Subject: a fixed 100 µl pipette

Hello,

We supply test kits to hospital and teaching laboratories. One step in every kit needs 100 µl, repeated hundreds of times a day, and wrongly set adjustable pipettes are our commonest complaint. Please design a hand-held, single-channel, fixed-volume micropipette for that step. We expect 50,000 a year.

The dose must stay within 0.8 µl, the ISO 8655-2 limit, at 10 to 35 °C. Handling must not shift it, but a laboratory must be able to trim it by 5 µl either way, and clean the pipette, without workshop tools. Users must feel where the dose ends (the force at least doubles there), then push out at least 20 µl of extra air.

It takes our 200 µl disposable tips: 50 mm long, mouth bore 5.2 mm, narrowing 0.07 mm in diameter per mm, rim 7 mm across. The mating end is 4.75 mm across, widens at the same rate for 10 mm, and goes 7 mm into the tip. People push tips on with up to 30 N. Liquid may enter only the tip, which must reach the bottom of tubes 100 mm deep and 13 mm in bore.

People use it for hours. We ask for 65 g without a tip, a grip within 30 × 40 mm, and a length under 280 mm without a tip. It should hang from a relaxed hand. Thumb travel may be 16 mm at most, with 10 N at most to measure and 25 N for anything else the thumb does, shedding the tip included.

It is wiped daily with 70% ethanol, which must not remove the volume marking. It is never autoclaved.

Works cost, assembled, should be about €9. We assemble and calibrate ourselves, with presses, welding and bonding equipment. Around us are machinists, foundries, sheet-metal and plating shops, toolmakers, plastics and rubber moulders, and wire, spring and fastener suppliers.

Regards,
Purchasing

# The design

Heights below count from the handle's lower mouth. The tip cone's end is at −96.

**What the thumb and the dose demand**

1. **Piston: 3.5 mm, stroke 10.5 mm.** The tip keeps liquid out of the pipette, so a piston moves air. Its area is 9.62 mm², and 10.5 mm sweeps 101 µl. The weight of the liquid stretches the trapped air by about 1.5 µl, which leaves 99.5 µl before trimming. A 3 mm piston needs 101.5 / 7.07 = 14.4 mm, and 17.4 mm with 3 mm of extra push, which breaks the 16 mm limit. A 5 mm piston needs only 5.2 mm, so each 0.1 mm of stop error costs 2 µl instead of 1.

2. **The seal stands still and a plain pin slides through it.** A seal riding on the piston needs a parallel bore. A moulded bore with 0.5° draft widens 0.24 mm over 13.5 mm, which takes 12 points off the squeeze of a 1 mm cord. With a fixed ring the long sliding surface is the pin's, which can be ground. The ring is 3.5 × 1 EPDM in a 5.15 mm gland: (5.15 − 3.5) / 2 = 0.825 mm, a squeeze of 17.5%.

3. **The seal sits deep in the cone, at −28.** At the top of the cone, about 41 mm higher, it would add at least 41 mm of 2 mm passage, or 129 µl of air to stretch. The price is a long pin: 89 mm of steel would weigh 856 mm³ × 0.008 = 6.8 g. It is therefore hard-anodised aluminium, at 856 × 0.0027 = 2.3 g.

4. **The return spring surrounds the piston.** The spring then shares its 73 mm of length with the piston and its head; in line, the piston's 13.5 mm of travel would come on top. Its rate is 70,000 × 0.6⁴ / (8 × 7.4³ × 20) = 0.14 N/mm. Compressed 35 mm at rest, it gives 4.9 N, and 6.4 N at the dose. Seal drag is an estimated 0.85 N, so the thumb needs about 7.2 N.

**A stop that is felt and can be trimmed**

5. **A second, preloaded spring makes the first stop.** The knob's foot lands on a cup that this spring holds up against a nut. A click detent would wear with every dose. The rate is 70,000 × 1.1⁴ / (8 × 17.5³ × 3) = 0.8 N/mm, and 13 mm of compression gives 10.4 N. The force therefore steps from 7.2 to 17.6 N. After 3 mm more the cup meets the handle's shoulder at about 20.4 N.

6. **The nut has an M22 × 1 thread.** One turn is 9.6 µl, so 0.8 µl is 30° of turn. It goes 1.5 turns in and one out. A 17.5 × 1.5 O-ring, squeezed 18%, brakes it, and it lies below the handle's top. The plunger is round where it meets the handle, so twisting the button only spins it.

**Shedding the tip under 25 N**

7. **The ejector has its own pad.** Ejecting with a third stage of the main button would add the tip's grip, about 17 N, to 20.4 N: 37 N. The separate pad works against a spring of only 2.6 to 5.5 N.

8. **The ejector is a pusher and a sleeve, latched together.** The pusher runs inside the handle's back. The sleeve surrounds the cone and is 8.2 mm across at its end and 10.4 mm at the top of its tube. It comes off, so the cone can be unscrewed. It stands 1.5 mm above the seated tip, so a tip pushed home does not touch it.

**A frame that can be moulded**

9. **The handle is one ABS moulding; the cone's thread is in a separate holder.** The core for the handle's wide interior must leave through the mouth, and an M16 thread there would block it. The holder is ABS too, so it welds against a 0.7 mm ledge. Pushing on a tip loads that ledge in compression. The holder's drum carries the volume marking behind a clear pane, out of reach of the ethanol. It reads "100 µl" along the 6 × 24 mm window, in figures 3.5 mm high.

10. **A hook lies over the index finger.** It is cored out for even walls, and a snap-on cover closes it.

11. **The cone is PVDF.** It meets sample vapour and takes the wear of every tip. Just above its rounded end, 30 N on π/4 × (4.75² − 2.6²) = 12.4 mm² is 2.4 MPa.

12. **Piston and head are separate, for cost.** One piece turned from 14 mm bar would lose 94% of the section along the pin. A centreless-ground pin pressed into an acetal head avoids that. The plunger shaft is cold headed for the same reason: turned from 7 mm bar, its 4 mm shank would lose 67%.

**Making 50,000 a year**

- Handle: injection moulded, with two side slides, a long core from below and an unscrewing core above.
- Cone holder: moulded on an unscrewing core, then pad-printed in black on the drum, before it is welded in.
- Tip cone: moulded in a one-piece cavity, so no parting line crosses the taper.
- Knob, pusher, hook cover: moulded ABS. Cap, sleeve: moulded PP.
- Piston head, stop collar, seal support, secondary support, calibration nut, key: moulded acetal, which slides well.
- Piston: 6082 aluminium, chamfered on the lathe, ground, hard-anodised, polished to size.
- Shaft: 304 steel, headed, with rolled thread and knurl.
- Pane: die-cut 0.5 mm polycarbonate film with an adhesive border.
- Springs: coiled to order in 304 wire.
- Bought: two O-rings, two M3 washers, one M3 locknut.

**Assembly, from both ends**

1. Fit the pane and hook cover; weld in the cone holder.
2. Press the stop collar on the shaft and insert both from below.
3. From above, add the secondary spring, its support, and the nut with its brake ring.
4. Add washer, knob, washer and locknut, holding the collar's hexagon with a socket. Snap on the cap.
5. Press the piston into its head. Stack greased O-ring, seal support, return spring and piston in the upright cone.
6. Lower the handle over the stack and screw in the cone with the key.
7. Drop in the ejector spring, slide the pusher down until it clicks, and push on the sleeve.
8. Fit a tip, test for leaks, weigh doses and set the nut.

**Check against the brief**

- Dose within 0.8 µl at 10 to 35 °C: to be tested by weighing.
- Handling does not shift the dose: the button spins freely; the brake's hold is to be tested.
- Trim of ±5 µl: met, −9.6 to +14.4 µl.
- Cleaning and trimming without workshop tools: met, with the key supplied.
- Force at least doubles: met by calculation, 2.3 times at the worst nut setting.
- Extra air of 20 µl: met over the requested trim, 24 µl at worst. With the nut fully in it falls to 14 µl.
- Tip fit: met by the cone's sizes. Full seating takes an estimated 27 N, to be tested.
- Liquid only in the tip: met; a full stroke draws at most 130 µl into a 200 µl tip.
- Reach of 100 mm in a 13 mm bore: met, 119 mm at no more than 10.4 mm across.
- Thumb travel: met, 13.5 mm.
- Measuring force: met by calculation, 7.4 N at worst.
- Other thumb forces: blow-out meets 25 N at 20.4 N. Ejection is an estimated 20 N, but about 27 N if tip friction reaches 0.2. To be tested; if it does, the pad needs a lever to the sleeve, for which the 16 mm of thumb travel leaves room.
- Mass of 65 g: missed, at an estimated 73 g. The aluminium piston saves 4.5 g over a steel one, but needs a wear test against the seal. Before release the mouldings must lose the other 8 g. The handle, at 32 g, comes first: above the weld ledge its front wall is 2.2 to 2.9 mm thick. How to thin it and still keep the ledge and the core's way out has to be worked out. The model has the unlightened mouldings.
- Grip: met, 25 × 35 mm. Length: met, 253 mm.
- Hanging from the hand: not shown. The hook's finger rest has a 15 mm radius, and has to be tried on relaxed hands of several sizes.
- Marking: to be tested; the pane covers the print on the drum. Ethanol on the outer plastics: to be tested.
- Hundreds of doses a day: life not shown. The buyer has to name the years of service; then the springs' fatigue must be worked out, and seal and piston cycled that often.
- Cost: not costed. Suppliers' prices and assembly time have to be added up against €9 before release. The moulded parts, plain piston pin and headed shaft serve it.

Weak spots:

- A hard sideways push on a jammed tip can overload the slim cone. The push that it bears has to be worked out at the tip's mouth and at the seal's gland, If that is too little, the gland's wall must be thickened; at the mouth, where the tip fixes the outside and even a solid cone would be only 5% stronger, a stronger plastic is needed.
- Two thick corners under the handle's closed top cannot be cored and may sink. The gate must be placed to feed them, and mould trials must show the result.
- The nut engages only five turns. They carry the second spring's preload, at most 14.5 × 0.8 = 11.6 N, which is little for an M22 thread.
- A straight pull of roughly 40 N takes the cap off. If users do pull that hard, the knob's nubs must grow.

design.py (build123d, millimetres) builds the pieces and their assembly, and ends with product, the parts list, where each made piece names the folder of its shop programs. Its other words: bodies: what moves as one, the first standing still; joins: how the copies of a body hold; joints: a tree, each at 0 in the pose drawn; holds_by: the pair that keeps a setting, or hand, or load; loose: taken away before the rest moves; stops: copies that meet at the end of a range; followers: pushed along until they touch; springs: their two ends; order: each copy with the way it comes from, and how far; show: about six seconds of the product at work; stands: false if it is held, hung or bolted down; beside: lies by the product; prop: only held or worked on; pushed: stays until it is moved on; limbs: a latch, tab or flap that bends as part of its piece; yearly: how many are made in a year; spec: the ratings, loads, sizes and flows of such a product; tolerances: datums, sizes and fits that matter, by piece.

FILE: design.py
from math import acos, cos, pi, radians, sin, sqrt, tan

from build123d import *


# Heights count from the handle's mouth; the hook is toward -x, the window toward -y.
mouth_z = 96  # above the cone's end
draft = 0.5
lean = tan(radians(draft))
shut_off = 3  # the draft where the mould's halves shut on each other
gate_sink = 0.5  # a gate's vestige stays below the face round it

# Dosing: the piston's area times the stroke to the first stop is the volume swept
volume, cushion = 100, 1.5  # microlitres: the dose, and the stretch of the air that it hangs from
piston_d, piston_len, piston_grip = 3.5, 89, 8
piston_press = 0.07  # in its head, whose bore is held to half of this either way
piston_nose, piston_heel = (0.4, 1.1), (0.3, 0.8)  # lead-ins, deep and long
stroke = round((volume + cushion) / (pi / 4 * piston_d**2), 1)
blow_out, eject = 3, 8

# Handle
grip_r, grip_half, grip_back, flank = 13.6, 12.5, 21.4, 19.5
wall, rim_r, seam_x, seam_w, seam_step = 1.4, 0.6, 11.6, 0.5, 0.2
top_z, top_slope, channel_top, channel_wall, tube_r = 129.5, 7, 110, 1.35, 13
window_z, window, recess, recess_depth = 46.5, (6, 24), (10, 29), 0.6
pane_w, pane_l, pane_t, pane_r = recess[0] - 0.5, recess[1] - 0.5, 0.5, 0.5
shoulder_foot, shoulder_top, bore_d = 95, 97, 20.2
rib_z, rib_r, rib_w, ribs = 66, 7.3, 1.2, 3
spring_x, pocket_x = 15.7, 17.4  # the ejector spring and the back of its pocket

# Hook and its cover
finger_x, finger_z, finger_r = -24, 110.5, 15
crest_x, crest_r, tip_angle = -19.5, 18, 29
hook_w, hook_tip_w, hook_wall = 18, 14.5, 1.4
slot_l, slot_w = 12, 4.6
ledge_y, ledge_z, hollow_x, barb = 4.4, 127, -31, 0.3
catch_z = ledge_z - 0.2  # the cover's barbs have room to click in under the ledges
cover_w, cover_t, cover_x = 14, 1.9, -34

# Tip cone; its end is "tip cone 200", for 200 microlitre tips
cone_end_d, cone_taper, cone_seat = 4.75, 0.07, 10
cone_d, cone_waist_z, cone_bore = 8, -20, 2.6  # the waist lies inside the sleeve
hex_af, hex_z, cone_flange_d, cone_flange_z = 11, -1, 20, 10
cone_thread, cone_floor, cone_top, cone_cup_d = 16, 13, 20, 12.6
seal_cord, seal_bore, seal_z = 1, 5.15, -28  # deep in the cone, which keeps the air cushion small
gland_h, gland_seat = 1.2, 0.3  # the seal support lands on a 45 degree seat above the ring
chamber_d, chamber_z = piston_d + 0.1, seal_z - 16  # the room that the piston enters
throat_d, throat_z = 2, -70  # where the passage's two core pins meet
seal_flange_z = cone_floor + 0.5

# Disposable tip, "tip 200": its thin collar has the cone's taper and stretches over it
tip_len, tip_bore, tip_seat, tip_wall, tip_end_d, tip_orifice = 50, 5.2, 7, 0.4, 1, 0.5
tip_rim_d, tip_rim_h, tip_collar_d, tip_ribs = 7, 0.6, 6.6, 6
tip_travel = 10  # from its seat until it is clear of the cone
cone_z = tip_len - tip_seat  # the cone's end above the tip's

# Cone holder: threaded for the cone; its drum, which bears the volume, shows in the window
drum_d, drum_top = 19.6, 60
holder_x, holder_z, holder_flange, pitch = 11.9, 11.5, 2, 1
weld_z, weld_ledge = holder_z + holder_flange, 0.7  # the flange is welded against a ledge in the handle's wall
director_w, director_h = 0.45, 0.35  # the ridge that melts in the ultrasonic weld

# Plunger
stem_d, head_d, head_z, head_h, facets = 11.2, 17.8, 149, 6.5, 10
cap_d, cap_h, cap_chamfer = 20.5, 8, 0.8
bead, bead_h, head_taper, nub_w = 0.25, 1.2, 3, 2.5
knob_bore, knob_floor, washer_d, washer_t = 8.6, 6, 7, 0.5
shaft_d, shaft_head_d, shaft_thread, shaft_pitch, shaft_thread_len = 4, 7, 3, 0.5, 12
shaft_neck = shaft_thread - 0.65 * shaft_pitch  # the blank that the thread is rolled on
collar_h, hub_len, guide_d, guide_len, flange_t = 4, 37, 6.5, 14, 1.5
collar_d, piston_flange_d, support_flange_d, support_d, support_rim_d = 13.4, 13.4, 10, 15.4, 19.5
support_z = shoulder_top + blow_out
knob_z = support_z + flange_t + stroke
collar_z = shoulder_foot - collar_h
shaft_z = collar_z - flange_t
shaft_step = knob_z - washer_t - shaft_z
hub_top = shaft_z - flange_t
piston_z = hub_top - hub_len + piston_grip - piston_len

# Calibration nut
nut_thread, nut_top, nut_bore = 22, 126, 11.9
nut_boss_r, nut_rim_r = 7.3, 9.4
nut_z, nut_thread_z, nut_run = 114.5, 121, 1.5
brake_d, brake_cord, brake_z = 17.5, 1.5, 116.5  # in its groove it passes inside the thread's crests

# Ejector; the sleeve's end bears on the collar of a 200 microlitre tip
pusher_x, pusher_inset, pusher_wall = 12.1, 2.45, 1.1
pad_x, pad_z, pad_w, pad_tip_w = 31, 123, 19, 13
sleeve_end, sleeve_bore, sleeve_wall = 8.5 - mouth_z, 5.8, 1
sleeve_tube = [(4.1, sleeve_end), (4.7, -66), (5.2, -20)]  # radius, height
bell_z, bell_r, bell_back_r, bell_reach = -12.5, 8.6, 5.5, 8.6
foot_z, notch_x, notch_w = 1.8, 15, 4.4
heel_x, heel_z, tongue_t, tongue_w = 15.4, 4.5, 2, 7.8
latch_z, latch_h, latch_w, latch_barb, ramp_h = 18.5, 3, 2.4, 0.8, 11
latch_undercut, latch_play = 15, 0.35
pawl_len, pawl_w, pawl_t, pawl_catch = 13, 5.4, 1.2, 1.1  # the pusher's own upper stop
trough_x = grip_back - pusher_inset - pusher_wall
seat_z = pad_z + 2

# Service key: a ring for the cone's hexagon, a fork for the calibration nut and a tooth for the sleeve's latch
key_w, key_t, ring_d, ring_h = 10, 2.4, 16.5, 6.5
fork_x, fork_d, fork_slot, fork_collar_h, prong_h = 75, 22, nut_bore + 0.5, 6, 12
tooth_len, tooth_t, tooth_lead = 19, 1.6, 0.3

# Springs: wire, outside diameter, active coils, free length, fitted length
return_spring = (0.6, 8, 20, 108, hub_top - seal_flange_z - flange_t)
secondary_spring = (1.1, 18.6, 3, 29, nut_z - flange_t - shoulder_top)
ejector_spring = (0.45, 4, 22, 35, seat_z - shoulder_top)

UP = (Align.CENTER, Align.CENTER, Align.MIN)


def level(z):
    return Plane.XY.offset(z)


def outline(*points, plane=Plane.XZ):
    """A closed profile; on the XZ plane its points are (radius, height), and a third number rounds that corner."""
    with BuildSketch(plane) as sketch:
        with BuildLine():
            Polyline(*[p[:2] for p in points], close=True)
        make_face()
        for x, y, radius in [p for p in points if len(p) == 3]:
            fillet(sketch.vertices().sort_by_distance((x, y, 0))[0], radius)
    return sketch.sketch


def grip_section(inset=0.0, x0=-50, x1=50):
    """The grip: round in front, two flats, two flanks and a crowned back; the part from x0 to x1."""
    r, half, back, a = grip_r - inset, grip_half - inset, grip_back - inset, radians(flank)
    front = -sqrt(r**2 - half**2)
    rear = sqrt(grip_r**2 - grip_half**2) - inset * tan(a / 2)
    heel = back - 0.3
    heel_y = half - (heel - rear) * tan(a)
    with BuildSketch() as sketch:
        with BuildLine():
            ThreePointArc((front, half), (-r, 0), (front, -half))
            Polyline((front, -half), (rear, -half), (heel, -heel_y))
            ThreePointArc((heel, -heel_y), (back, 0), (heel, heel_y))
            Polyline((heel, heel_y), (rear, half), (front, half))
        make_face()
        fillet(sketch.vertices().group_by(Axis.X)[-1], max(3.5 - inset, 0.8))
        with Locations(((x0 + x1) / 2, 0)):
            Rectangle(x1 - x0, 50, mode=Mode.INTERSECT)
    return sketch.sketch


def under_crest(rise=0.0):
    """All that lies under the sloping top, which curls down over the hook."""
    a = radians(top_slope)
    centre = Vector(crest_x - crest_r * sin(a), top_z - crest_x * tan(a) - crest_r * cos(a))
    start = centre + Vector(sin(a), cos(a)) * (crest_r + rise)
    end = centre - Vector(crest_r + rise, 0)
    with BuildPart() as part:
        with BuildSketch(Plane.XZ):
            with BuildLine():
                RadiusArc(end, start, crest_r + rise)
                Polyline(start, (60, start.Y - (60 - start.X) * tan(a)), (60, -30), (end.X, -30), end)
            make_face()
        extrude(amount=40, both=True)
    return part.part


def make_hook():
    finger = Plane((finger_x, 0, finger_z))
    tip = Plane(finger.origin, x_dir=(0, 1, 0), z_dir=(cos(radians(tip_angle)), 0, -sin(radians(tip_angle))))
    with BuildPart() as hook:
        with BuildSketch(tip) as face:  # narrows toward its round end
            Polygon((-hook_tip_w / 2, 0), (hook_tip_w / 2, 0), (hook_w / 2, 15), (hook_w / 2, 30), (-hook_w / 2, 30), (-hook_w / 2, 15), align=None)
            fillet(face.vertices().group_by(Axis.Y)[1], 40)
            fillet(face.vertices().group_by(Axis.Y)[0], 5)
        extrude(amount=25, both=True)
        add(under_crest(), mode=Mode.INTERSECT)
        fillet(hook.faces().sort_by(Axis.X)[0].edges().filter_by(lambda e: e.center().X < crest_x - 1), 0.8)
        split(bisect_by=Plane.YZ.offset(-8), keep=Keep.BOTTOM)
        with BuildSketch(finger) as groove:  # crowned finger rest with bevelled edges
            with BuildLine():
                ThreePointArc((finger_r + 0.25, -6.3), (finger_r, 0), (finger_r + 0.25, 6.3))
                Polyline((finger_r + 0.25, 6.3), (finger_r + 3.5, 10), (0, 10), (0, -10), (finger_r + 3.5, -10), (finger_r + 0.25, -6.3))
            make_face()
            fillet(groove.vertices().group_by(Axis.X)[1], 2)
        revolve(axis=Axis(finger.origin, (0, 1, 0)), mode=Mode.SUBTRACT)
    return hook.part


def hook_hollow():
    """Cores the hook out from above, leaving a ledge at each end of the slot."""
    with BuildPart() as hollow:
        with BuildSketch(level(top_z + 4)):
            with Locations((hollow_x, 0)):
                RectangleRounded(25, slot_l, 1.5, align=(Align.MIN, Align.CENTER))
            Circle(grip_r, mode=Mode.SUBTRACT)
            with Locations((finger_x, ledge_y + 2), (finger_x, -ledge_y - 2)):
                Rectangle(slot_w + 2, 4, mode=Mode.SUBTRACT)
        extrude(amount=-13, taper=draft)
        with Locations((finger_x, 0, finger_z)):
            Cylinder(finger_r + hook_wall, 20, rotation=(90, 0, 0), mode=Mode.SUBTRACT)
    return hollow.part


def hook_slot():
    with BuildPart() as slot:
        with BuildSketch(level(ledge_z - 4)):
            with Locations((finger_x, 0)):
                SlotOverall(slot_l, slot_w, rotation=90)
            with Locations((finger_x + slot_w / 2 + 1.4, 0)):
                Circle(2.5, mode=Mode.SUBTRACT)
        extrude(amount=4, taper=1)
    return slot.part


def handle_room():
    """The mouth guides the cone holder up to its ledge; the pusher's way behind has none."""
    with BuildPart() as room:
        extrude(grip_section(wall), weld_z, taper=draft)
        extrude(level(weld_z) * grip_section(wall + lean * weld_z + weld_ledge), shoulder_foot - weld_z, taper=draft)
        extrude(grip_section(wall, seam_x - 0.6), shoulder_foot, taper=draft)
    return room.part


def pad_room():
    """The step in the handle's back, down which the pad travels."""
    with BuildPart() as room:
        with BuildSketch(level(top_z)):
            with Locations((seam_x, 0)):
                Rectangle(20, 30, align=(Align.MIN, Align.CENTER))
            Circle(tube_r, mode=Mode.SUBTRACT)
        extrude(amount=channel_top - top_z, taper=draft)
    return room.part


def make_handle():
    bore_r, thread_r, thread_foot, hole_r = bore_d / 2, nut_thread / 2, nut_thread_z - nut_run, shaft_d / 2 + 0.1
    with BuildPart() as handle:
        with BuildSketch():
            add(grip_section(0, x1=seam_x))
            add(grip_section(seam_step, seam_x))
        extrude(amount=top_z + 5)
        fillet(handle.edges().group_by(Axis.Z)[0], rim_r)
        add(under_crest(), mode=Mode.INTERSECT)
        add(make_hook())
        fillet(handle.edges(Select.NEW).sort_by(Axis.X)[0], 5)  # blend under the hook
        add(hook_hollow(), mode=Mode.SUBTRACT)
        add(hook_slot(), mode=Mode.SUBTRACT)
        add(handle_room(), mode=Mode.SUBTRACT)
        add(pad_room(), mode=Mode.SUBTRACT)
        fillet([e for e in handle.edges().filter_by_position(Axis.Z, channel_top, channel_top) if e.center().X > tube_r + 1], 0.4)
        with BuildSketch():  # seam down each flank
            add(grip_section(-1, seam_x, seam_x + seam_w))
            add(grip_section(2 * seam_step), mode=Mode.SUBTRACT)
        extrude(amount=channel_top, mode=Mode.SUBTRACT)
        with BuildSketch(level(top_z)):  # ejector channel
            add(grip_section(channel_wall, seam_x))
            Circle(tube_r, mode=Mode.SUBTRACT)
        extrude(amount=shoulder_foot - top_z, taper=draft, mode=Mode.SUBTRACT)
        top = handle.faces().filter_by(Plane((0, 0, top_z), z_dir=(tan(radians(top_slope)), 0, 1)))[0]
        fillet([e for e in top.outer_wire().edges() if e.center().X > -10], 0.45)
        with BuildSketch(level(shoulder_foot)):  # pocket of the ejector spring, whose top and floor stop the pusher
            with Locations((pocket_x, 0)):
                Rectangle(5.9, 7.2, align=(Align.MAX, Align.CENTER))
        extrude(amount=seat_z - eject - shoulder_foot, taper=draft)
        with BuildSketch(level(seat_z - eject)):
            with Locations((spring_x + 0.75, 0)):
                SlotCenterToCenter(1.5, ejector_spring[1] + 0.7)
        extrude(amount=shoulder_top - seat_z + eject, taper=draft, mode=Mode.SUBTRACT)
        # Bore above the shoulder, with the brake ring's lead-in and the nut's thread
        revolve(outline((0, shoulder_foot), (hole_r + 0.3, shoulder_foot), (hole_r, shoulder_foot + 0.3), (hole_r, shoulder_top),
                        (bore_r - lean * (thread_foot - shoulder_top), shoulder_top, 0.4), (bore_r, thread_foot - 1), (bore_r + 0.35, thread_foot),
                        (thread_r, thread_foot), (thread_r, nut_top + 1), (thread_r + 0.2, top_z + 5), (0, top_z + 5)), Axis.Z, mode=Mode.SUBTRACT)
        with BuildSketch(level(shoulder_foot)):  # guide ribs
            grown = lean * (shoulder_foot - rib_z)
            with PolarLocations(rib_r - grown, ribs, 60):
                Rectangle(5.4, rib_w + 2 * grown, align=(Align.MIN, Align.CENTER))
        extrude(amount=rib_z - shoulder_foot, taper=draft)
        # Their lead-in centres stop collar and piston head
        revolve(outline((0, rib_z), (rib_r + 2.5, rib_z), (rib_r - 1, rib_z + 7), (0, rib_z + 7)), Axis.Z, mode=Mode.SUBTRACT)
        for size, depth, taper in ((recess, recess_depth, 5), (window, 3, 1)):
            with BuildSketch(Plane.XZ.offset(grip_half)):
                with Locations((0, window_z)):
                    Rectangle(*size)
            extrude(amount=-depth, taper=taper, mode=Mode.SUBTRACT)
    return handle.part


def make_hook_cover():
    leg_y, leg_w, leg_t = ledge_y - 0.05, 3, 1
    with BuildPart() as cover:
        with BuildSketch(level(top_z - 6)):
            with Locations((cover_x, 0)):
                RectangleRounded(28, cover_w, 3.5, align=(Align.MIN, Align.CENTER))
        extrude(amount=12)
        add(under_crest(cover_t), mode=Mode.INTERSECT)
        fillet(cover.edges(Select.NEW), 1.4)
        add(under_crest(), mode=Mode.SUBTRACT)
        with BuildSketch(level(top_z + 3)):  # rib, which locates it along the hollow
            with Locations((hollow_x + 0.15, 0)):
                Rectangle(18, 1.4, align=(Align.MIN, Align.CENTER))
        extrude(amount=-4, taper=1)
        add(under_crest(cover_t), mode=Mode.INTERSECT)
        with Locations((0, 0, top_z)):
            Cylinder(grip_r + 0.15, 12, mode=Mode.SUBTRACT)
        for side in (1, -1):  # snap legs
            leg = [(leg_y - leg_t - 0.1, top_z + 3), (leg_y - leg_t, catch_z - 1.2), (leg_y - 0.15, catch_z - 1.2),
                   (ledge_y + barb, catch_z - 0.3), (ledge_y + barb, catch_z), (leg_y, catch_z), (leg_y, top_z + 3)]
            extrude(outline(*[(side * y, z) for y, z in leg], plane=Plane.YZ.offset(finger_x)), leg_w / 2, both=True)
    return cover.part


def make_pane():
    with BuildPart() as pane:
        with BuildSketch():
            RectangleRounded(pane_w, pane_l, pane_r)
        extrude(amount=pane_t)
    return pane.part


def make_holder():
    r, thread_r, inset = drum_d / 2, cone_thread / 2, wall + lean * holder_z + 0.05
    with BuildPart() as holder:
        with BuildSketch(level(holder_z)):  # flange
            add(grip_section(inset, x1=holder_x))
        extrude(amount=holder_flange, taper=draft)
        with BuildSketch(level(weld_z)):  # energy director
            add(grip_section(inset + 0.15, x1=holder_x - 1))
            add(grip_section(inset + 0.15 + director_w), mode=Mode.SUBTRACT)
        extrude(amount=director_h, taper=30)
        revolve(outline((0, weld_z), (r + 0.3, weld_z), (r, weld_z + 0.3, 0.5), (r - lean * (drum_top - weld_z), drum_top), (0, drum_top)), Axis.Z)
        revolve(outline((0, holder_z), (thread_r + 0.6, holder_z), (thread_r, holder_z + 1), (thread_r, cone_top + 1), (thread_r + 0.1, cone_top + 1),
                        (thread_r + 0.1 + lean * (drum_top - cone_top), drum_top), (0, drum_top)), Axis.Z, mode=Mode.SUBTRACT)
    return holder.part


def make_cone():
    end, cup_r, neck_r = -mouth_z, cone_cup_d / 2, hex_af / 2 - 1
    gland_top, seat_r = seal_z + gland_h, seal_bore / 2 + gland_seat
    with BuildPart() as cone:
        revolve(outline((0, end), (cone_end_d / 2, end, 0.25), ((cone_end_d + cone_taper * cone_seat) / 2, end + cone_seat), (3.3, end + 30),
                        (cone_d / 2, cone_waist_z), (neck_r, hex_z), (neck_r, cone_flange_z), (cone_flange_d / 2, cone_flange_z),
                        (cone_flange_d / 2, holder_z), (cone_thread / 2, holder_z), (cone_thread / 2, cone_top), (0, cone_top)), Axis.Z)
        with BuildSketch(level(cone_flange_z)):
            RegularPolygon(hex_af / 2, 6, major_radius=False, rotation=30)
        extrude(amount=hex_z - cone_flange_z, taper=draft)
        # Air passage, piston chamber, gland, seat and cup
        revolve(outline((0, end), (cone_bore / 2, end), (throat_d / 2, throat_z), (throat_d / 2 + lean * (chamber_z - throat_z), chamber_z - 0.6),
                        (chamber_d / 2, chamber_z), (chamber_d / 2 + lean * (seal_z - chamber_z), seal_z, 0.1), (seal_bore / 2, seal_z),
                        (seal_bore / 2, gland_top), (seat_r, gland_top + gland_seat), (seat_r + lean * (cone_floor - gland_top), cone_floor, 0.4),
                        (cup_r - 0.1, cone_floor, 0.6), (cup_r, cone_top), (0, cone_top)), Axis.Z, mode=Mode.SUBTRACT)
    return cone.part


def make_tip():
    """The sleeve pushes on its rim; the ribs' lower ends stand on the rack."""
    shoulder, rim = tip_len - cone_seat, tip_len - tip_rim_h
    mouth_r, neck_r = tip_bore / 2, (tip_bore - cone_taper * cone_seat) / 2
    with BuildPart() as tip:
        revolve(outline((tip_orifice / 2, 0), (tip_end_d / 2, 0), (neck_r + tip_wall, shoulder), (mouth_r + tip_wall, rim), (tip_rim_d / 2, rim),
                        (tip_rim_d / 2, tip_len), (mouth_r, tip_len), (neck_r, shoulder)), Axis.Z)
        with BuildSketch(level(rim)):
            with PolarLocations(tip_collar_d / 2, tip_ribs, 30):
                Rectangle(2 * tip_wall, tip_wall, align=(Align.MAX, Align.CENTER))
            Circle(mouth_r, mode=Mode.SUBTRACT)
        extrude(amount=shoulder - rim)
    return tip.part


def make_seal_support():
    """A tube that closes the gland, guides the piston down to the ring and seats the return spring."""
    nose, r, top, tube = seal_z + gland_h - seal_flange_z, piston_d / 2 + 0.075, flange_t + guide_len, seal_bore / 2 + gland_seat - 0.1
    with BuildPart() as support:
        revolve(outline((r, nose), (seal_bore / 2, nose), (tube, nose + gland_seat - 0.1), (tube - lean * nose, 0), (support_flange_d / 2, 0),
                        (support_flange_d / 2, flange_t), (guide_d / 2, flange_t), (guide_d / 2 - lean * guide_len, top - 0.6),
                        (guide_d / 2 - 0.4, top), (r + lean * (top - nose), top)), Axis.Z)
    return support.part


def make_piston():
    with BuildPart() as piston:
        r = piston_d / 2
        revolve(outline((0, 0), (r - piston_nose[0], 0), (r, piston_nose[1]), (r, piston_len - piston_heel[1]), (r - piston_heel[0], piston_len),
                        (0, piston_len)), Axis.Z)
    return piston.part


def make_piston_head():
    r, top, deep = guide_d / 2, flange_t, hub_len - piston_grip
    with BuildPart() as head:
        revolve(outline((0, -hub_len), (r - 0.45, -hub_len), (r - lean * hub_len, 0.8 - hub_len), (r, 0), (piston_flange_d / 2, 0), (piston_flange_d / 2, top),
                        (2, top), (2 - lean * deep, top - deep), (0, top - deep)), Axis.Z)
        with Locations((0, 0, -hub_len)):
            Cylinder((piston_d - piston_press) / 2, piston_grip, align=UP, mode=Mode.SUBTRACT)
    return head.part


def make_shaft():
    step, r, t = shaft_step, shaft_d / 2, shaft_thread / 2
    with BuildPart() as shaft:
        revolve(outline((0, 0), (shaft_head_d / 2, 0, 0.3), (shaft_head_d / 2, flange_t, 0.3), (r, flange_t), (r, step), (shaft_neck / 2, step),
                        (shaft_neck / 2, step + 1), (t, step + 1), (t, step + shaft_thread_len), (0, step + shaft_thread_len)), Axis.Z)
    return shaft.part


def make_stop_collar():
    """Round, so that the plunger spins freely; a socket on its hexagon holds the shaft while the locknut is tightened."""
    r, foot = (shaft_d - 0.04) / 2, collar_h - flange_t
    with BuildPart() as collar:
        with BuildSketch(level(foot)):
            Circle(collar_d / 2)
        extrude(amount=flange_t)
        with BuildSketch(level(foot)):
            RegularPolygon(8 / 2, 6, major_radius=False)
        extrude(amount=-foot, taper=draft)
        revolve(outline((0, 0), (r + 0.4, 0), (r, 0.7), (r, collar_h), (0, collar_h)), Axis.Z, mode=Mode.SUBTRACT)
    return collar.part


def make_knob():
    r, head, top = stem_d / 2, head_z - knob_z, head_z + head_h - knob_z
    corner, hole_r, nub = head_d / 2 - bead - 0.05, shaft_thread / 2 + 0.05, head_d / 2 * cos(pi / facets)
    with BuildPart() as knob:
        with BuildSketch(level(head + bead_h)) as section:
            RegularPolygon(corner, facets, rotation=90)
            split(bisect_by=Plane.XZ.offset(gate_sink - corner))  # flat for the gate on the rear corner, clear of the cap
        extrude(section.sketch, -bead_h)
        extrude(section.sketch, head_h - bead_h, taper=draft)
        # Two ramped nubs catch the cap's bead, so that its skirt only bows and a pinch pulls it off
        extrude(outline((nub, head + bead_h), (nub - 0.4, top - 2), (0.4 - nub, top - 2), (-nub, head + bead_h)), nub_w / 2, both=True)
        revolve(outline((head_d / 2 - 1.8, top), (head_d / 2, top - 1.5), (head_d / 2, top)), Axis.Z, mode=Mode.SUBTRACT)
        revolve(outline((0, head), (7.05, head), (6.95, head + 3.5), (0, head + 3.5)), Axis.Z, mode=Mode.SUBTRACT)
        with Locations((0, -head_d / 2 + 1, head)):  # notch, to prise the cap off
            Box(1.1, 3, 0.7, align=UP, mode=Mode.SUBTRACT)
        revolve(outline((0, 0), (r, 0), (r + lean * top, top), (0, top)), Axis.Z)  # the stem has draft
        revolve(outline((0, 0), (hole_r, 0), (hole_r, knob_floor), (3.1, knob_floor), (3.2, flange_t, 0.5),
                        (knob_bore / 2, flange_t, 0.5), (knob_bore / 2 + lean * top, top), (0, top)), Axis.Z, mode=Mode.SUBTRACT)
    return knob.part


def make_cap():
    r, inside = cap_d / 2, head_d / 2
    with BuildPart() as cap:
        with BuildSketch():
            RegularPolygon(r, facets, rotation=90)
        extrude(amount=cap_h, taper=1.5)
        with BuildSketch(Plane.XZ) as crown:  # round shoulder and dished top
            with BuildLine():
                Polyline((r - 1.5, cap_h), (r + 0.2, cap_h - 1.7), (r + 0.2, cap_chamfer), (r - 0.7, 0), (0, 0), (0, cap_h - 0.4))
                TangentArc((0, cap_h - 0.4), (r - 1.5, cap_h), tangent=(1, 0))
            make_face()
            fillet(crown.vertices().sort_by(Axis.Y)[-1], 1.5)
        revolve(axis=Axis.Z, mode=Mode.INTERSECT)
        with BuildSketch(level(bead_h)):
            RegularPolygon(inside, facets, rotation=90)
        extrude(amount=head_h - bead_h, taper=head_taper, mode=Mode.SUBTRACT)
        for z, corner in ((0, inside - bead), (bead_h / 2, inside - bead), (bead_h, inside)):  # snap bead
            with BuildSketch(level(z)):
                RegularPolygon(corner, facets, rotation=90)
        loft(ruled=True, mode=Mode.SUBTRACT)
    return cap.part


def make_secondary_support():
    top, r, hole_r = nut_z - support_z, support_d / 2, washer_d / 2 + 0.7
    with BuildPart() as support:
        revolve(outline((hole_r, 0), (r, 0), (r + 0.15, top - flange_t, 0.3), (support_rim_d / 2, top - flange_t), (support_rim_d / 2, top),
                        (r - 0.95, top), (r - 1.1, flange_t, 0.6), (hole_r, flange_t)), Axis.Z)
        split(bisect_by=Plane.YZ.offset(support_rim_d / 2 - gate_sink), keep=Keep.BOTTOM)  # flat for the gate, clear of the handle's bore
    return support.part


def make_calibration_nut():
    top, foot, groove = nut_top - nut_z, nut_thread_z - nut_z, brake_z - nut_z
    r, body, thread_r, brake_r = nut_bore / 2, bore_d / 2 - 0.2, nut_thread / 2, brake_d / 2 + 0.1
    boss, rim = nut_boss_r, nut_rim_r
    with BuildPart() as nut:
        revolve(outline((boss + 0.5, 0), (body, 0), (body, groove - 1), (brake_r, groove - 1, 0.4), (brake_r, groove + 1, 0.4), (body, groove + 1),
                        (body, foot), (thread_r, foot), (thread_r, top), (rim + 0.1, top), (rim, top - 1.5), (boss, top - 1.5),
                        (boss - 0.1, top + 1), (r, top + 1), (r + 0.1, foot - 0.5), (boss + 0.4, foot - 0.5, 0.5)), Axis.Z)
        for turn in (-60, 120):  # pockets for the key
            pocket = outline((boss, top - 1.5), (boss + 0.1, top - 4.2, 0.5), (rim - 0.1, top - 4.2, 0.5), (rim, top - 1.5), plane=Plane.XZ.rotated((0, 0, turn)))
            revolve(pocket, Axis.Z, 120, mode=Mode.SUBTRACT)
        with Locations((0, 0, top - 4.2)), PolarLocations((boss + rim) / 2, 2, 90):
            Cylinder(0.9, 3, align=UP, mode=Mode.SUBTRACT)
    return nut.part


def pusher_trough():
    """The room inside the pusher's leg, whose ceiling seats the spring, and the hollow of its pad."""
    with BuildPart() as trough:
        with BuildSketch():
            add(grip_section(pusher_inset + pusher_wall, pusher_x - 1))
        extrude(amount=seat_z + 1)
        split(bisect_by=Plane((spring_x, 0, seat_z), z_dir=(lean, 0, 1)), keep=Keep.BOTTOM)
        with Locations((0, 0, pad_z - 10)):
            Cylinder(tube_r + 0.4, 20, align=UP)
    return trough.part


def pawl_side(behind):
    """The pusher's pawl, or what lies behind its front: it leans inward, and butts under the floor of the spring's pocket."""
    root, root_x, tip_x = shoulder_foot - pawl_len, trough_x - 0.15, pocket_x - pawl_catch
    with BuildPart() as pawl:
        extrude(outline((root_x, root), (root_x + behind, root), (tip_x + behind, shoulder_foot), (tip_x, shoulder_foot)), pawl_w / 2, both=True)
    return pawl.part


def under_sill(x):
    """The height at x of the latch's undercut face, which draws the barb into its window under load."""
    return latch_z - (x - trough_x) * tan(radians(latch_undercut))


def make_pusher():
    neck_z, foot, step_x, step_z = shoulder_foot + eject + 1, foot_z + latch_play, heel_x - 0.1, heel_z + 2 * latch_play
    with BuildPart() as pusher:
        with BuildSketch(level(pad_z)) as plan:
            Polygon((pusher_x - 3, -pad_w / 2 - 0.5), (pad_x, -pad_tip_w / 2), (pad_x, pad_tip_w / 2), (pusher_x - 3, pad_w / 2 + 0.5), align=None)
            fillet(plan.vertices().group_by(Axis.X)[-1], 4.5)
        extrude(amount=10)
        add(under_crest(), mode=Mode.INTERSECT)
        split(bisect_by=Plane((pusher_x, 0, pad_z), z_dir=(-lean, 0, 1)))
        fillet([e for e in pusher.edges() if e.center().X > pusher_x and e.bounding_box().size.Z < 2.5], 1.2)
        with BuildSketch(level(neck_z)):
            add(grip_section(channel_wall + 0.5, pusher_x))
        extrude(amount=pad_z + 1.5 - neck_z)
        with BuildSketch(level(foot)):  # leg
            add(grip_section(pusher_inset, pusher_x))
        extrude(amount=neck_z - foot)
        split(bisect_by=Plane.YZ.offset(pusher_x))
        split(bisect_by=Plane((pusher_x, 0, foot), z_dir=(-lean, 0, 1)))
        add(pusher_trough(), mode=Mode.SUBTRACT)
        # Step, which hooks in front of the sleeve's heel and so keeps the barb in its window
        extrude(outline((step_x - 0.9, foot), (step_x, foot + 1.4), (step_x, step_z), (step_x + 10, step_z + 10 * lean), (step_x + 10, foot)),
                grip_half, both=True, mode=Mode.SUBTRACT)
        x0, x1, top = trough_x - 1, trough_x + 2, latch_z + latch_h + 0.5  # latch window
        extrude(outline((x0, under_sill(x0)), (x1, under_sill(x1)), (x1, top), (x0, top)), latch_w / 2 + 0.4, both=True, mode=Mode.SUBTRACT)
        with Locations((trough_x, 0, shoulder_foot - pawl_len)):  # slot round the pawl
            Box(4, pawl_w + 2, pawl_len + 1, align=UP, mode=Mode.SUBTRACT)
        add(pawl_side(pawl_t))
    return pusher.part


def bell_section(inset=0.0):
    """Two rounds joined by their tangents."""
    big, small, a = bell_r - inset, bell_back_r - inset, acos((bell_r - bell_back_r) / bell_reach)
    front, rear = (big * cos(a), big * sin(a)), (bell_reach + small * cos(a), small * sin(a))
    with BuildSketch() as sketch:
        with BuildLine():
            ThreePointArc((-big, 0), (0, big), front)
            Line(front, rear)
            ThreePointArc(rear, (bell_reach + small, 0), (rear[0], -rear[1]))
            Line((rear[0], -rear[1]), (front[0], -front[1]))
            ThreePointArc((front[0], -front[1]), (0, -big), (-big, 0))
        make_face()
    return sketch.sketch


def sleeve_room():
    neck_r, neck_z = sleeve_tube[-1][0] - sleeve_wall, sleeve_tube[-1][1] + 0.5
    with BuildPart() as room:
        revolve(outline((0, sleeve_end), (sleeve_bore / 2, sleeve_end), (sleeve_tube[1][0] - sleeve_wall, sleeve_tube[1][1]), (neck_r, neck_z),
                        (0, neck_z)), Axis.Z)
        with BuildSketch(level(neck_z)):
            Circle(neck_r)
        with BuildSketch(level(bell_z + 1)):
            add(bell_section(sleeve_wall))
        loft()
        with BuildSketch(level(bell_z + 1)):
            add(bell_section(sleeve_wall))
        with BuildSketch(level(foot_z)):
            add(bell_section(sleeve_wall - 0.2))
        loft()
    return room.part


def sleeve_notch():
    back, far, top = heel_x + tongue_t, grip_back + 1, latch_z + 1
    with BuildPart() as notch:
        with BuildSketch():
            with Locations((notch_x, 0)):
                Rectangle(6, notch_w, align=(Align.MIN, Align.CENTER))
        extrude(amount=top, taper=shut_off)
        # Ramp and barb: the key's tooth, pushed up the notch, cams the tongue out of the window
        extrude(outline((notch_x, latch_z - ramp_h), (heel_x + 0.9, latch_z - ramp_h), (back, under_sill(back)), (far, under_sill(far)),
                        (far, top), (notch_x, top)), notch_w, both=True, mode=Mode.SUBTRACT)
    return notch.part


def make_sleeve():
    (neck_r, neck_z), skirt_z = sleeve_tube[-1], cone_flange_z - 1
    with BuildPart() as sleeve:
        revolve(outline((0, sleeve_end), *sleeve_tube, (0, neck_z)), Axis.Z)
        fillet(sleeve.edges().sort_by(Axis.Z)[0], 0.3)
        with BuildSketch(level(neck_z)):
            Circle(neck_r)
        with BuildSketch(level(bell_z)):
            add(bell_section())
        loft()
        with BuildSketch(level(bell_z)):
            add(bell_section())
        with BuildSketch():
            add(bell_section(-0.2))
        loft()
        fillet(sleeve.edges().filter_by_position(Axis.Z, bell_z - 0.1, bell_z + 0.1), 3)
        with BuildSketch():
            add(grip_section(pusher_inset))
        extrude(amount=foot_z)
        fillet(sleeve.faces().filter_by(Plane.XY).filter_by_position(Axis.Z, 0, 0)[0].edges(), 0.4)
        with BuildSketch(level(foot_z)):  # skirt
            add(grip_section(pusher_inset, x1=seam_x - 1))
        extrude(amount=skirt_z - foot_z, taper=1)
        with BuildSketch(level(skirt_z)):
            add(grip_section(pusher_inset + sleeve_wall, x1=seam_x))
        extrude(amount=foot_z - skirt_z, taper=draft, mode=Mode.SUBTRACT)
        add(sleeve_room(), mode=Mode.SUBTRACT)
        with BuildSketch(level(foot_z)):  # heel
            add(grip_section(pusher_inset, heel_x))
        extrude(amount=heel_z - foot_z)
        tongue_x, reach = heel_x + tongue_t / 2, trough_x + latch_barb
        with BuildSketch(level(heel_z)):  # tongue and barb
            with Locations((tongue_x, 0)):
                Rectangle(tongue_t, tongue_w)
        extrude(amount=latch_z + latch_h - heel_z, taper=draft)
        extrude(outline((tongue_x, latch_z - 1), (reach, latch_z - 1), (reach, latch_z + 0.6), (tongue_x + 0.7, latch_z + latch_h),
                        (tongue_x, latch_z + latch_h)), latch_w / 2, both=True)
        add(sleeve_notch(), mode=Mode.SUBTRACT)
    return sleeve.part


def make_key():
    prong_r = (nut_boss_r + 0.25, nut_rim_r - 0.25)
    with BuildPart() as key:
        with BuildSketch() as plan:
            Rectangle(fork_x, key_w, align=(Align.MIN, Align.CENTER))
            Circle(ring_d / 2)
            with Locations((fork_x, 0)):
                Circle(fork_d / 2)
            fillet(plan.vertices().filter_by(lambda v: abs(abs(v.Y) - key_w / 2) < 0.01), 10)
            with Locations((fork_x, -fork_d / 2)):  # the fork goes round the plunger's stem
                SlotCenterToCenter(fork_d, fork_slot, rotation=90, mode=Mode.SUBTRACT)
            fillet(plan.vertices().group_by(Axis.Y)[0], 0.8)
        extrude(amount=key_t)
        revolve(outline((0, key_t), (ring_d / 2, key_t), (ring_d / 2 - 0.1, ring_h, 0.5), (0, ring_h)), Axis.Z)
        with BuildSketch(level(ring_h)):
            RegularPolygon(hex_af / 2 + 0.15, 6, major_radius=False)
        extrude(amount=-ring_h, taper=-draft, mode=Mode.SUBTRACT)
        with BuildSketch(level(key_t)):  # two prongs, which enter the nut's pockets
            with Locations((fork_x, 0)):
                Circle(prong_r[1])
                Circle(prong_r[0], mode=Mode.SUBTRACT)
                Rectangle(fork_d, 7, mode=Mode.INTERSECT)
        extrude(amount=prong_h, taper=draft)
        with BuildSketch(level(key_t)):  # half collar, which carries the far prong's force round the stem
            with Locations((fork_x, 0)):
                Circle(prong_r[1])
                Circle(fork_slot / 2, mode=Mode.SUBTRACT)
                Rectangle(fork_d, fork_d, align=(Align.CENTER, Align.MIN), mode=Mode.INTERSECT)
        extrude(amount=fork_collar_h, taper=draft)
        with BuildSketch():  # tooth
            with Locations((fork_x + fork_d / 2 - 1, 0)):
                Rectangle(tooth_len + 1, latch_w - 0.2, align=(Align.MIN, Align.CENTER))
        extrude(amount=tooth_t)
        chamfer(key.edges().group_by(Axis.X)[-1].sort_by(Axis.Z)[0], tooth_lead)  # leads it onto the latch's ramp
    return key.part


def make_spring(wire, outer, coils, free, fitted):
    with BuildPart() as spring:
        Cylinder(outer / 2, fitted, align=UP)
        Cylinder(outer / 2 - wire, fitted, align=UP, mode=Mode.SUBTRACT)
    return spring.part


def make_o_ring(bore, cord):
    with BuildPart() as ring:
        Torus((bore + cord) / 2, cord / 2)
    return ring.part


def make_washer():  # ISO 7089 M3
    with BuildPart() as washer:
        Cylinder(washer_d / 2, washer_t, align=UP)
        Cylinder(3.2 / 2, washer_t, align=UP, mode=Mode.SUBTRACT)
    return washer.part


def make_locknut():  # ISO 10511 M3, with a nylon insert
    with BuildPart() as nut:
        with BuildSketch():
            RegularPolygon(5.5 / 2, 6, major_radius=False)
        extrude(amount=2.4)
        Cylinder(5.2 / 2, 4, align=UP)
        Cylinder(shaft_thread / 2, 4, align=UP, mode=Mode.SUBTRACT)
    return nut.part


def at(z, x=0, y=0):
    """A point of the product, z above the handle's mouth."""
    return [x, y, cone_z + mouth_z + z]

if __name__ == "__main__":
    assembly = Compound(children=[
        Location(at(0)) * make_handle(),  # Handle-1
        Location(at(0)) * make_hook_cover(),  # Hook cover-1
        Location(at(window_z, y=recess_depth - grip_half), (90, 0, 0)) * make_pane(),  # Window pane-1
        Location(at(0)) * make_holder(),  # Cone holder-1
        Location(at(0)) * make_cone(),  # Tip cone-1
        Location(at(seal_z + seal_cord / 2)) * make_o_ring(piston_d, seal_cord),  # Piston seal-1
        Location(at(seal_flange_z)) * make_seal_support(),  # Seal support-1
        Location(at(seal_flange_z + flange_t)) * make_spring(*return_spring),  # Return spring-1
        Location(at(piston_z)) * make_piston(),  # Piston-1
        Location(at(hub_top)) * make_piston_head(),  # Piston head-1
        Location(at(shaft_z)) * make_shaft(),  # Plunger shaft-1
        Location(at(collar_z)) * make_stop_collar(),  # Stop collar-1
        Location(at(knob_z - washer_t)) * make_washer(),  # Knob washer-1
        Location(at(knob_z)) * make_knob(),  # Plunger knob-1
        Location(at(knob_z + knob_floor)) * make_washer(),  # Knob washer-2
        Location(at(knob_z + knob_floor + washer_t)) * make_locknut(),  # Locknut-1
        Location(at(head_z)) * make_cap(),  # Button cap-1
        Location(at(shoulder_top)) * make_spring(*secondary_spring),  # Secondary spring-1
        Location(at(support_z)) * make_secondary_support(),  # Secondary support-1
        Location(at(nut_z)) * make_calibration_nut(),  # Calibration nut-1
        Location(at(brake_z)) * make_o_ring(brake_d, brake_cord),  # Brake ring-1
        Location(at(shoulder_top, spring_x)) * make_spring(*ejector_spring),  # Ejector spring-1
        Location(at(0)) * make_pusher(),  # Ejector pusher-1
        Location(at(0)) * make_sleeve(),  # Ejector sleeve-1
        Location((0, 0, 0)) * make_tip(),  # Pipette tip-1
        Location((45, 0, 0)) * make_key(),  # Service key-1
    ])

white, blue, black = "#f1f1ed plastic", "#6f97bf plastic", "#1c1c1e plastic"
above, below = [0, 0, 1], [0, 0, -1]
full, nut_home = stroke + blow_out, -360 * nut_run / pitch
grasp, seal = at(80, y=-grip_half), [["Piston seal-1", "Piston-1"], "silicone grease"]
thumb = {"grip": "Button cap-1", "at": at(head_z + cap_h - 0.4), "hold": "Handle-1"}
wedge = ["Pipette tip-1", "Tip cone-1"]
tip_gap = mouth_z + sleeve_end - tip_seat  # between the sleeve's end and the seated collar
tip_free = round(tip_seat - (tip_bore - cone_end_d) / cone_taper, 2)  # this far off its seat the taper lets go


def made(folder, material, finish, **more):
    return {"folder": folder, "material": material, "finish": finish, **more}


def thread(male, d, z0, z1):
    return {"male": male, "d": d, "pitch": shaft_pitch if d == shaft_thread else pitch, "from": [0, 0, z0], "to": [0, 0, z1]}


product = {
    "name": "Fixed-volume micropipette, 100 microlitres",
    "yearly": 50000,
    "stands": False,
    "beside": ["Service key-1"],
    "pieces": {
        "Handle": made("handle", "ABS", white, threads=[thread(False, nut_thread, nut_thread_z - nut_run, nut_top + 1)]),
        "Hook cover": made("hook_cover", "ABS", blue),
        "Window pane": made("window_pane", "PC", "clear"),
        "Cone holder": made("cone_holder", "ABS", "#fafafc plastic", threads=[thread(False, cone_thread, holder_z + 1, cone_top + 1)]),  # the volume is pad-printed on its drum
        "Tip cone": made("tip_cone", "PVDF", black, threads=[thread(True, cone_thread, holder_z, cone_top)]),
        "Piston seal": {"bought": "ORING 3.5x1", "material": "rubber EPDM"},  # 70 Shore A; ring and piston carry a film of silicone grease
        "Seal support": made("seal_support", "acetal (POM)", white),
        "Return spring": made("return_spring", "stainless steel 304", "stainless steel"),
        "Piston": made("piston", "aluminium 6082", "anodised aluminium"),  # hard-anodised, then polished to size
        "Piston head": made("piston_head", "acetal (POM)", white),
        "Plunger shaft": made("plunger_shaft", "stainless steel 304", "stainless steel",
                              threads=[thread(True, shaft_thread, shaft_step + 1, shaft_step + shaft_thread_len)]),
        "Stop collar": made("stop_collar", "acetal (POM)", white),
        "Plunger knob": made("plunger_knob", "ABS", white),
        "Knob washer": {"bought": "ISO7089 M3", "material": "stainless steel 304", "finish": "stainless steel"},
        "Locknut": {"bought": "ISO10511 M3", "material": "stainless steel 304", "finish": "stainless steel"},
        "Button cap": made("button_cap", "PP", blue),
        "Secondary spring": made("secondary_spring", "stainless steel 304", "stainless steel"),
        "Secondary support": made("secondary_support", "acetal (POM)", white),
        "Calibration nut": made("calibration_nut", "acetal (POM)", white, threads=[thread(True, nut_thread, nut_thread_z - nut_z, nut_top - nut_z)]),
        "Brake ring": {"bought": "ORING 17.5x1.5", "material": "rubber PU"},
        "Ejector spring": made("ejector_spring", "stainless steel 304", "stainless steel"),
        "Ejector pusher": made("ejector_pusher", "ABS", blue),
        "Ejector sleeve": made("ejector_sleeve", "PP", blue),
        "Service key": made("service_key", "acetal (POM)", white),
        "Pipette tip": {"bought": "pipette tip 200 microlitres", "material": "PP medical", "finish": "clear", "grams": 0.2, "prop": True},
    },
    "tolerances": {"Piston head": {"features": [{"at": [0, 0, piston_grip / 2 - hub_len], "size": [-piston_press / 2, piston_press / 2]}]}},
    "bodies": {
        "frame": ["Handle-1"],
        "plunger": ["Plunger shaft-1", "Stop collar-1", "Knob washer-1", "Plunger knob-1", "Knob washer-2", "Locknut-1", "Button cap-1"],
        "piston": ["Piston head-1", "Piston-1", "Return spring-1"],  # only the spring's top end moves with it
        "nut": ["Calibration nut-1", "Brake ring-1"],
        "support": ["Secondary support-1"],
        "ejector": ["Ejector pusher-1", "Ejector sleeve-1"],
        "tip": ["Pipette tip-1"],
    },
    "joins": [
        ["Hook cover-1", "Handle-1", "snap"],
        ["Window pane-1", "Handle-1", "glue"],  # by a border of adhesive on the film, which leaves the window clear
        ["Cone holder-1", "Handle-1", "weld"],  # ultrasonic; the horn bears on the flange
        ["Piston-1", "Piston head-1", "press"],
        ["Stop collar-1", "Plunger shaft-1", "press"],  # on a rolled knurl, which is drawn plain
        ["Button cap-1", "Plunger knob-1", "snap"],
        ["Ejector sleeve-1", "Ejector pusher-1", "snap"],
    ],
    "joints": [
        {"name": "press", "type": "slide", "on": "frame", "moves": "plunger", "at": at(shoulder_top), "axis": below,
         "range": [0, full]},  # the return spring lifts it through the piston's head; its free spin is no joint
        {"name": "piston", "type": "slide", "on": "frame", "moves": "piston", "at": at(hub_top), "axis": below, "range": [0, full]},
        {"name": "calibrate", "type": "screw", "on": "frame", "moves": "nut", "at": at(nut_top), "axis": above, "pitch": pitch,
         "range": [nut_home, 360], "holds_by": ["Brake ring-1", "Handle-1"]},  # no outer stop: the key screws it right out for service
        {"name": "blow-out", "type": "slide", "on": "nut", "moves": "support", "at": at(support_z), "axis": below,
         "range": [0, blow_out]},  # 1.5 to 4 mm, as the nut is set
        {"name": "eject", "type": "slide", "on": "frame", "moves": "ejector", "at": at(shoulder_top, spring_x), "axis": below,
         "range": [0, eject]},  # the sleeve goes less far by the latch's play
        {"name": "tip", "type": "slide", "on": "frame", "moves": "tip", "at": at(tip_seat - mouth_z), "axis": below,
         "range": [0, tip_travel], "loose": True, "holds_by": wedge},
    ],
    "stops": [
        {"joint": "press", "at": 0, "between": ["Stop collar-1", "Handle-1"]},
        {"joint": "calibrate", "at": nut_home, "between": ["Calibration nut-1", "Handle-1"]},
        {"joint": "blow-out", "at": 0, "between": ["Secondary support-1", "Calibration nut-1"]},
        {"joint": "blow-out", "at": blow_out, "between": ["Secondary support-1", "Handle-1"]},
        {"joint": "eject", "at": 0, "between": ["pawl", "Handle-1"]},
        {"joint": "eject", "at": eject, "between": ["Ejector pusher-1", "Handle-1"]},
    ],
    "limbs": [
        {"name": "pawl", "of": "Ejector pusher-1", "at": at(shoulder_foot - pawl_len, trough_x + pawl_t / 2), "axis": [0, 1, 0], "range": [0, 6],
         "box": [[pocket_x - 2, -pawl_w / 2 - 0.5, shoulder_foot - pawl_len], [grip_back, pawl_w / 2 + 0.5, shoulder_foot + 0.5]]},
    ],
    "followers": [
        {"joint": "piston", "between": ["Piston head-1", "Plunger shaft-1"], "toward": -1},
        {"joint": "blow-out", "between": ["Secondary support-1", "Plunger knob-1"], "toward": -1},
        {"joint": "tip", "between": ["Pipette tip-1", "Ejector sleeve-1"], "pushed": True},
    ],
    "springs": [
        {"copy": "Return spring-1", "from": ["frame", at(seal_flange_z + flange_t)], "to": ["piston", at(hub_top)]},
        {"copy": "Secondary spring-1", "from": ["frame", at(shoulder_top)], "to": ["support", at(nut_z - flange_t)]},
        {"copy": "Ejector spring-1", "from": ["frame", at(shoulder_top, spring_x)], "to": ["ejector", at(seat_z, spring_x)]},
    ],
    "order": [
        {"put": ["Handle-1"]},  # nut, locknut and cone are screwed in along their moves
        {"put": ["Window pane-1"], "from": [0, -1, 0], "travel": 10},
        {"put": ["Hook cover-1"], "from": above, "travel": 15},
        {"put": ["Cone holder-1"], "from": below, "travel": 65},
        {"group": "shaft", "steps": [{"put": ["Plunger shaft-1"]}, {"put": ["Stop collar-1"], "from": above, "travel": 40}]},
        {"put": ["@shaft"], "from": below, "travel": 130},
        {"put": ["Secondary spring-1"], "from": above, "travel": 40},
        {"put": ["Secondary support-1"], "from": above, "travel": 40},
        {"group": "nut", "steps": [{"put": ["Calibration nut-1"]}, {"put": ["Brake ring-1"], "from": below, "travel": 10}]},
        {"put": ["@nut"], "from": above, "travel": 25},
        {"put": ["Knob washer-1"], "from": above, "travel": 25},
        {"put": ["Plunger knob-1"], "from": above, "travel": 25},
        {"put": ["Knob washer-2"], "from": above, "travel": 45},
        {"put": ["Locknut-1"], "from": above, "travel": 45},  # to 0.1 N m over its insert's running torque, against a socket on the stop collar
        {"put": ["Button cap-1"], "from": above, "travel": 15},
        {"group": "piston", "steps": [{"put": ["Piston head-1"]}, {"put": ["Piston-1"], "from": below, "travel": 15}]},
        {"group": "cone", "steps": [  # stacked in the upright cone; on the free spring the piston's nose is already in the support
            {"put": ["Tip cone-1"]},
            {"put": ["Piston seal-1"], "from": above, "travel": 55},
            {"put": ["Seal support-1"], "from": above, "travel": 55},
            {"put": ["Return spring-1"], "from": above, "travel": 20},
            {"put": ["@piston"], "from": above, "travel": 125}]},
        {"put": ["@cone"], "from": below, "travel": 95},
        {"put": ["Ejector spring-1"], "from": above, "travel": 95},
        {"put": ["Ejector pusher-1"], "from": above, "travel": 160},
        {"put": ["Ejector sleeve-1"], "from": below, "travel": 125},
        {"put": ["Pipette tip-1"], "from": below, "travel": tip_travel},
        {"put": ["Service key-1"], "from": above, "travel": 20},
    ],
    "show": [
        {"move": {"press": stroke}, "seconds": 0.9},
        {"move": {"press": 0}, "seconds": 1.2},
        {"move": {"press": stroke}, "seconds": 0.9},
        {"move": {"press": full}, "seconds": 0.6},
        {"move": {"press": 0}, "seconds": 1},
        {"move": {"eject": tip_gap + tip_free}, "seconds": 0.4},
        {"move": {"eject": eject, "tip": tip_travel}, "seconds": 0.3},
        {"move": {"eject": 0}, "seconds": 0.7},
    ],
    "spec": {
        "size": [70, 25, 255],
        "grams": 65,
        "mates": [["Tip cone-1", "tip cone 200"]],
        "wetted": ["Tip cone-1", "Piston-1", "Piston seal-1"],  # by vapour only: the sample stays in the tip
        "meets": ["water", "ethanol"],
        "range_c": [10, 35],
        "flows": [{"of": "air", "in": at(1 - mouth_z), "out": at(chamber_z + 0.2), "bore": 2}],
        "work": [{"drive": "press", "by": "finger", "out": "piston", "travel": full, "newtons": 1}],
        "loads": [{"joint": "press", "newtons": 25}, {"joint": "eject", "newtons": 25},
                  {"on": "Tip cone-1", "newtons": 30, "way": above, "at": at(-mouth_z)}],
        "acts": [
            {"act": "lift", "mate": "holder", "from": 0, "to": 50, "grip": "Handle-1", "at": grasp, "by": ["weight"],
             "curve": [[0, 0.72], [50, 0.72]], "source": "worked"},
            {"act": "tip on", "joint": "tip", "from": tip_travel, "to": 0, "grip": "Pipette tip-1", "at": at(-mouth_z, y=-tip_collar_d / 2), "hold": "Handle-1",
             "by": [wedge], "curve": [[tip_travel, 0], [tip_free, 0], [0, 27]], "source": "worked"},  # in use a rack holds the tip and the handle moves
            {"act": "plunger first stop", "joint": "press", "from": 0, "to": stroke, **thumb, "by": ["Return spring-1", *seal],
             "curve": [[0, 5.7], [stroke, 7.2]], "source": "worked"},
            {"act": "release to fill", "joint": "press", "from": stroke, "to": 0, **thumb, "by": ["Return spring-1", *seal],
             "curve": [[stroke, -5.6], [0, -4.1]], "source": "worked"},
            {"act": "plunger blow-out", "joint": "press", "from": stroke, "to": full, **thumb, "by": ["Return spring-1", "Secondary spring-1", *seal],
             "curve": [[stroke, 7.2], [stroke + 0.1, 17.6], [full, 20.3]], "source": "worked"},
            {"act": "release after blow-out", "joint": "press", "from": full, "to": 0, **thumb, "by": ["Return spring-1", "Secondary spring-1", *seal],
             "curve": [[full, -18.7], [stroke + 0.1, -16], [stroke, -5.6], [0, -4.1]], "source": "worked"},
            {"act": "tip eject", "joint": "eject", "from": 0, "to": eject, "grip": "Ejector pusher-1", "at": at(top_z - 3, pad_x - 7), "hold": "Handle-1",
             "by": ["Ejector spring-1", wedge], "curve": [[0, 2.6], [tip_gap, 3.1], [tip_gap + 0.05, 19.7], [tip_gap + tip_free, 3.3], [eject, 5.5]],
             "source": "worked; 14 to 25 N with a tip on other makes"},
        ],
    },
}
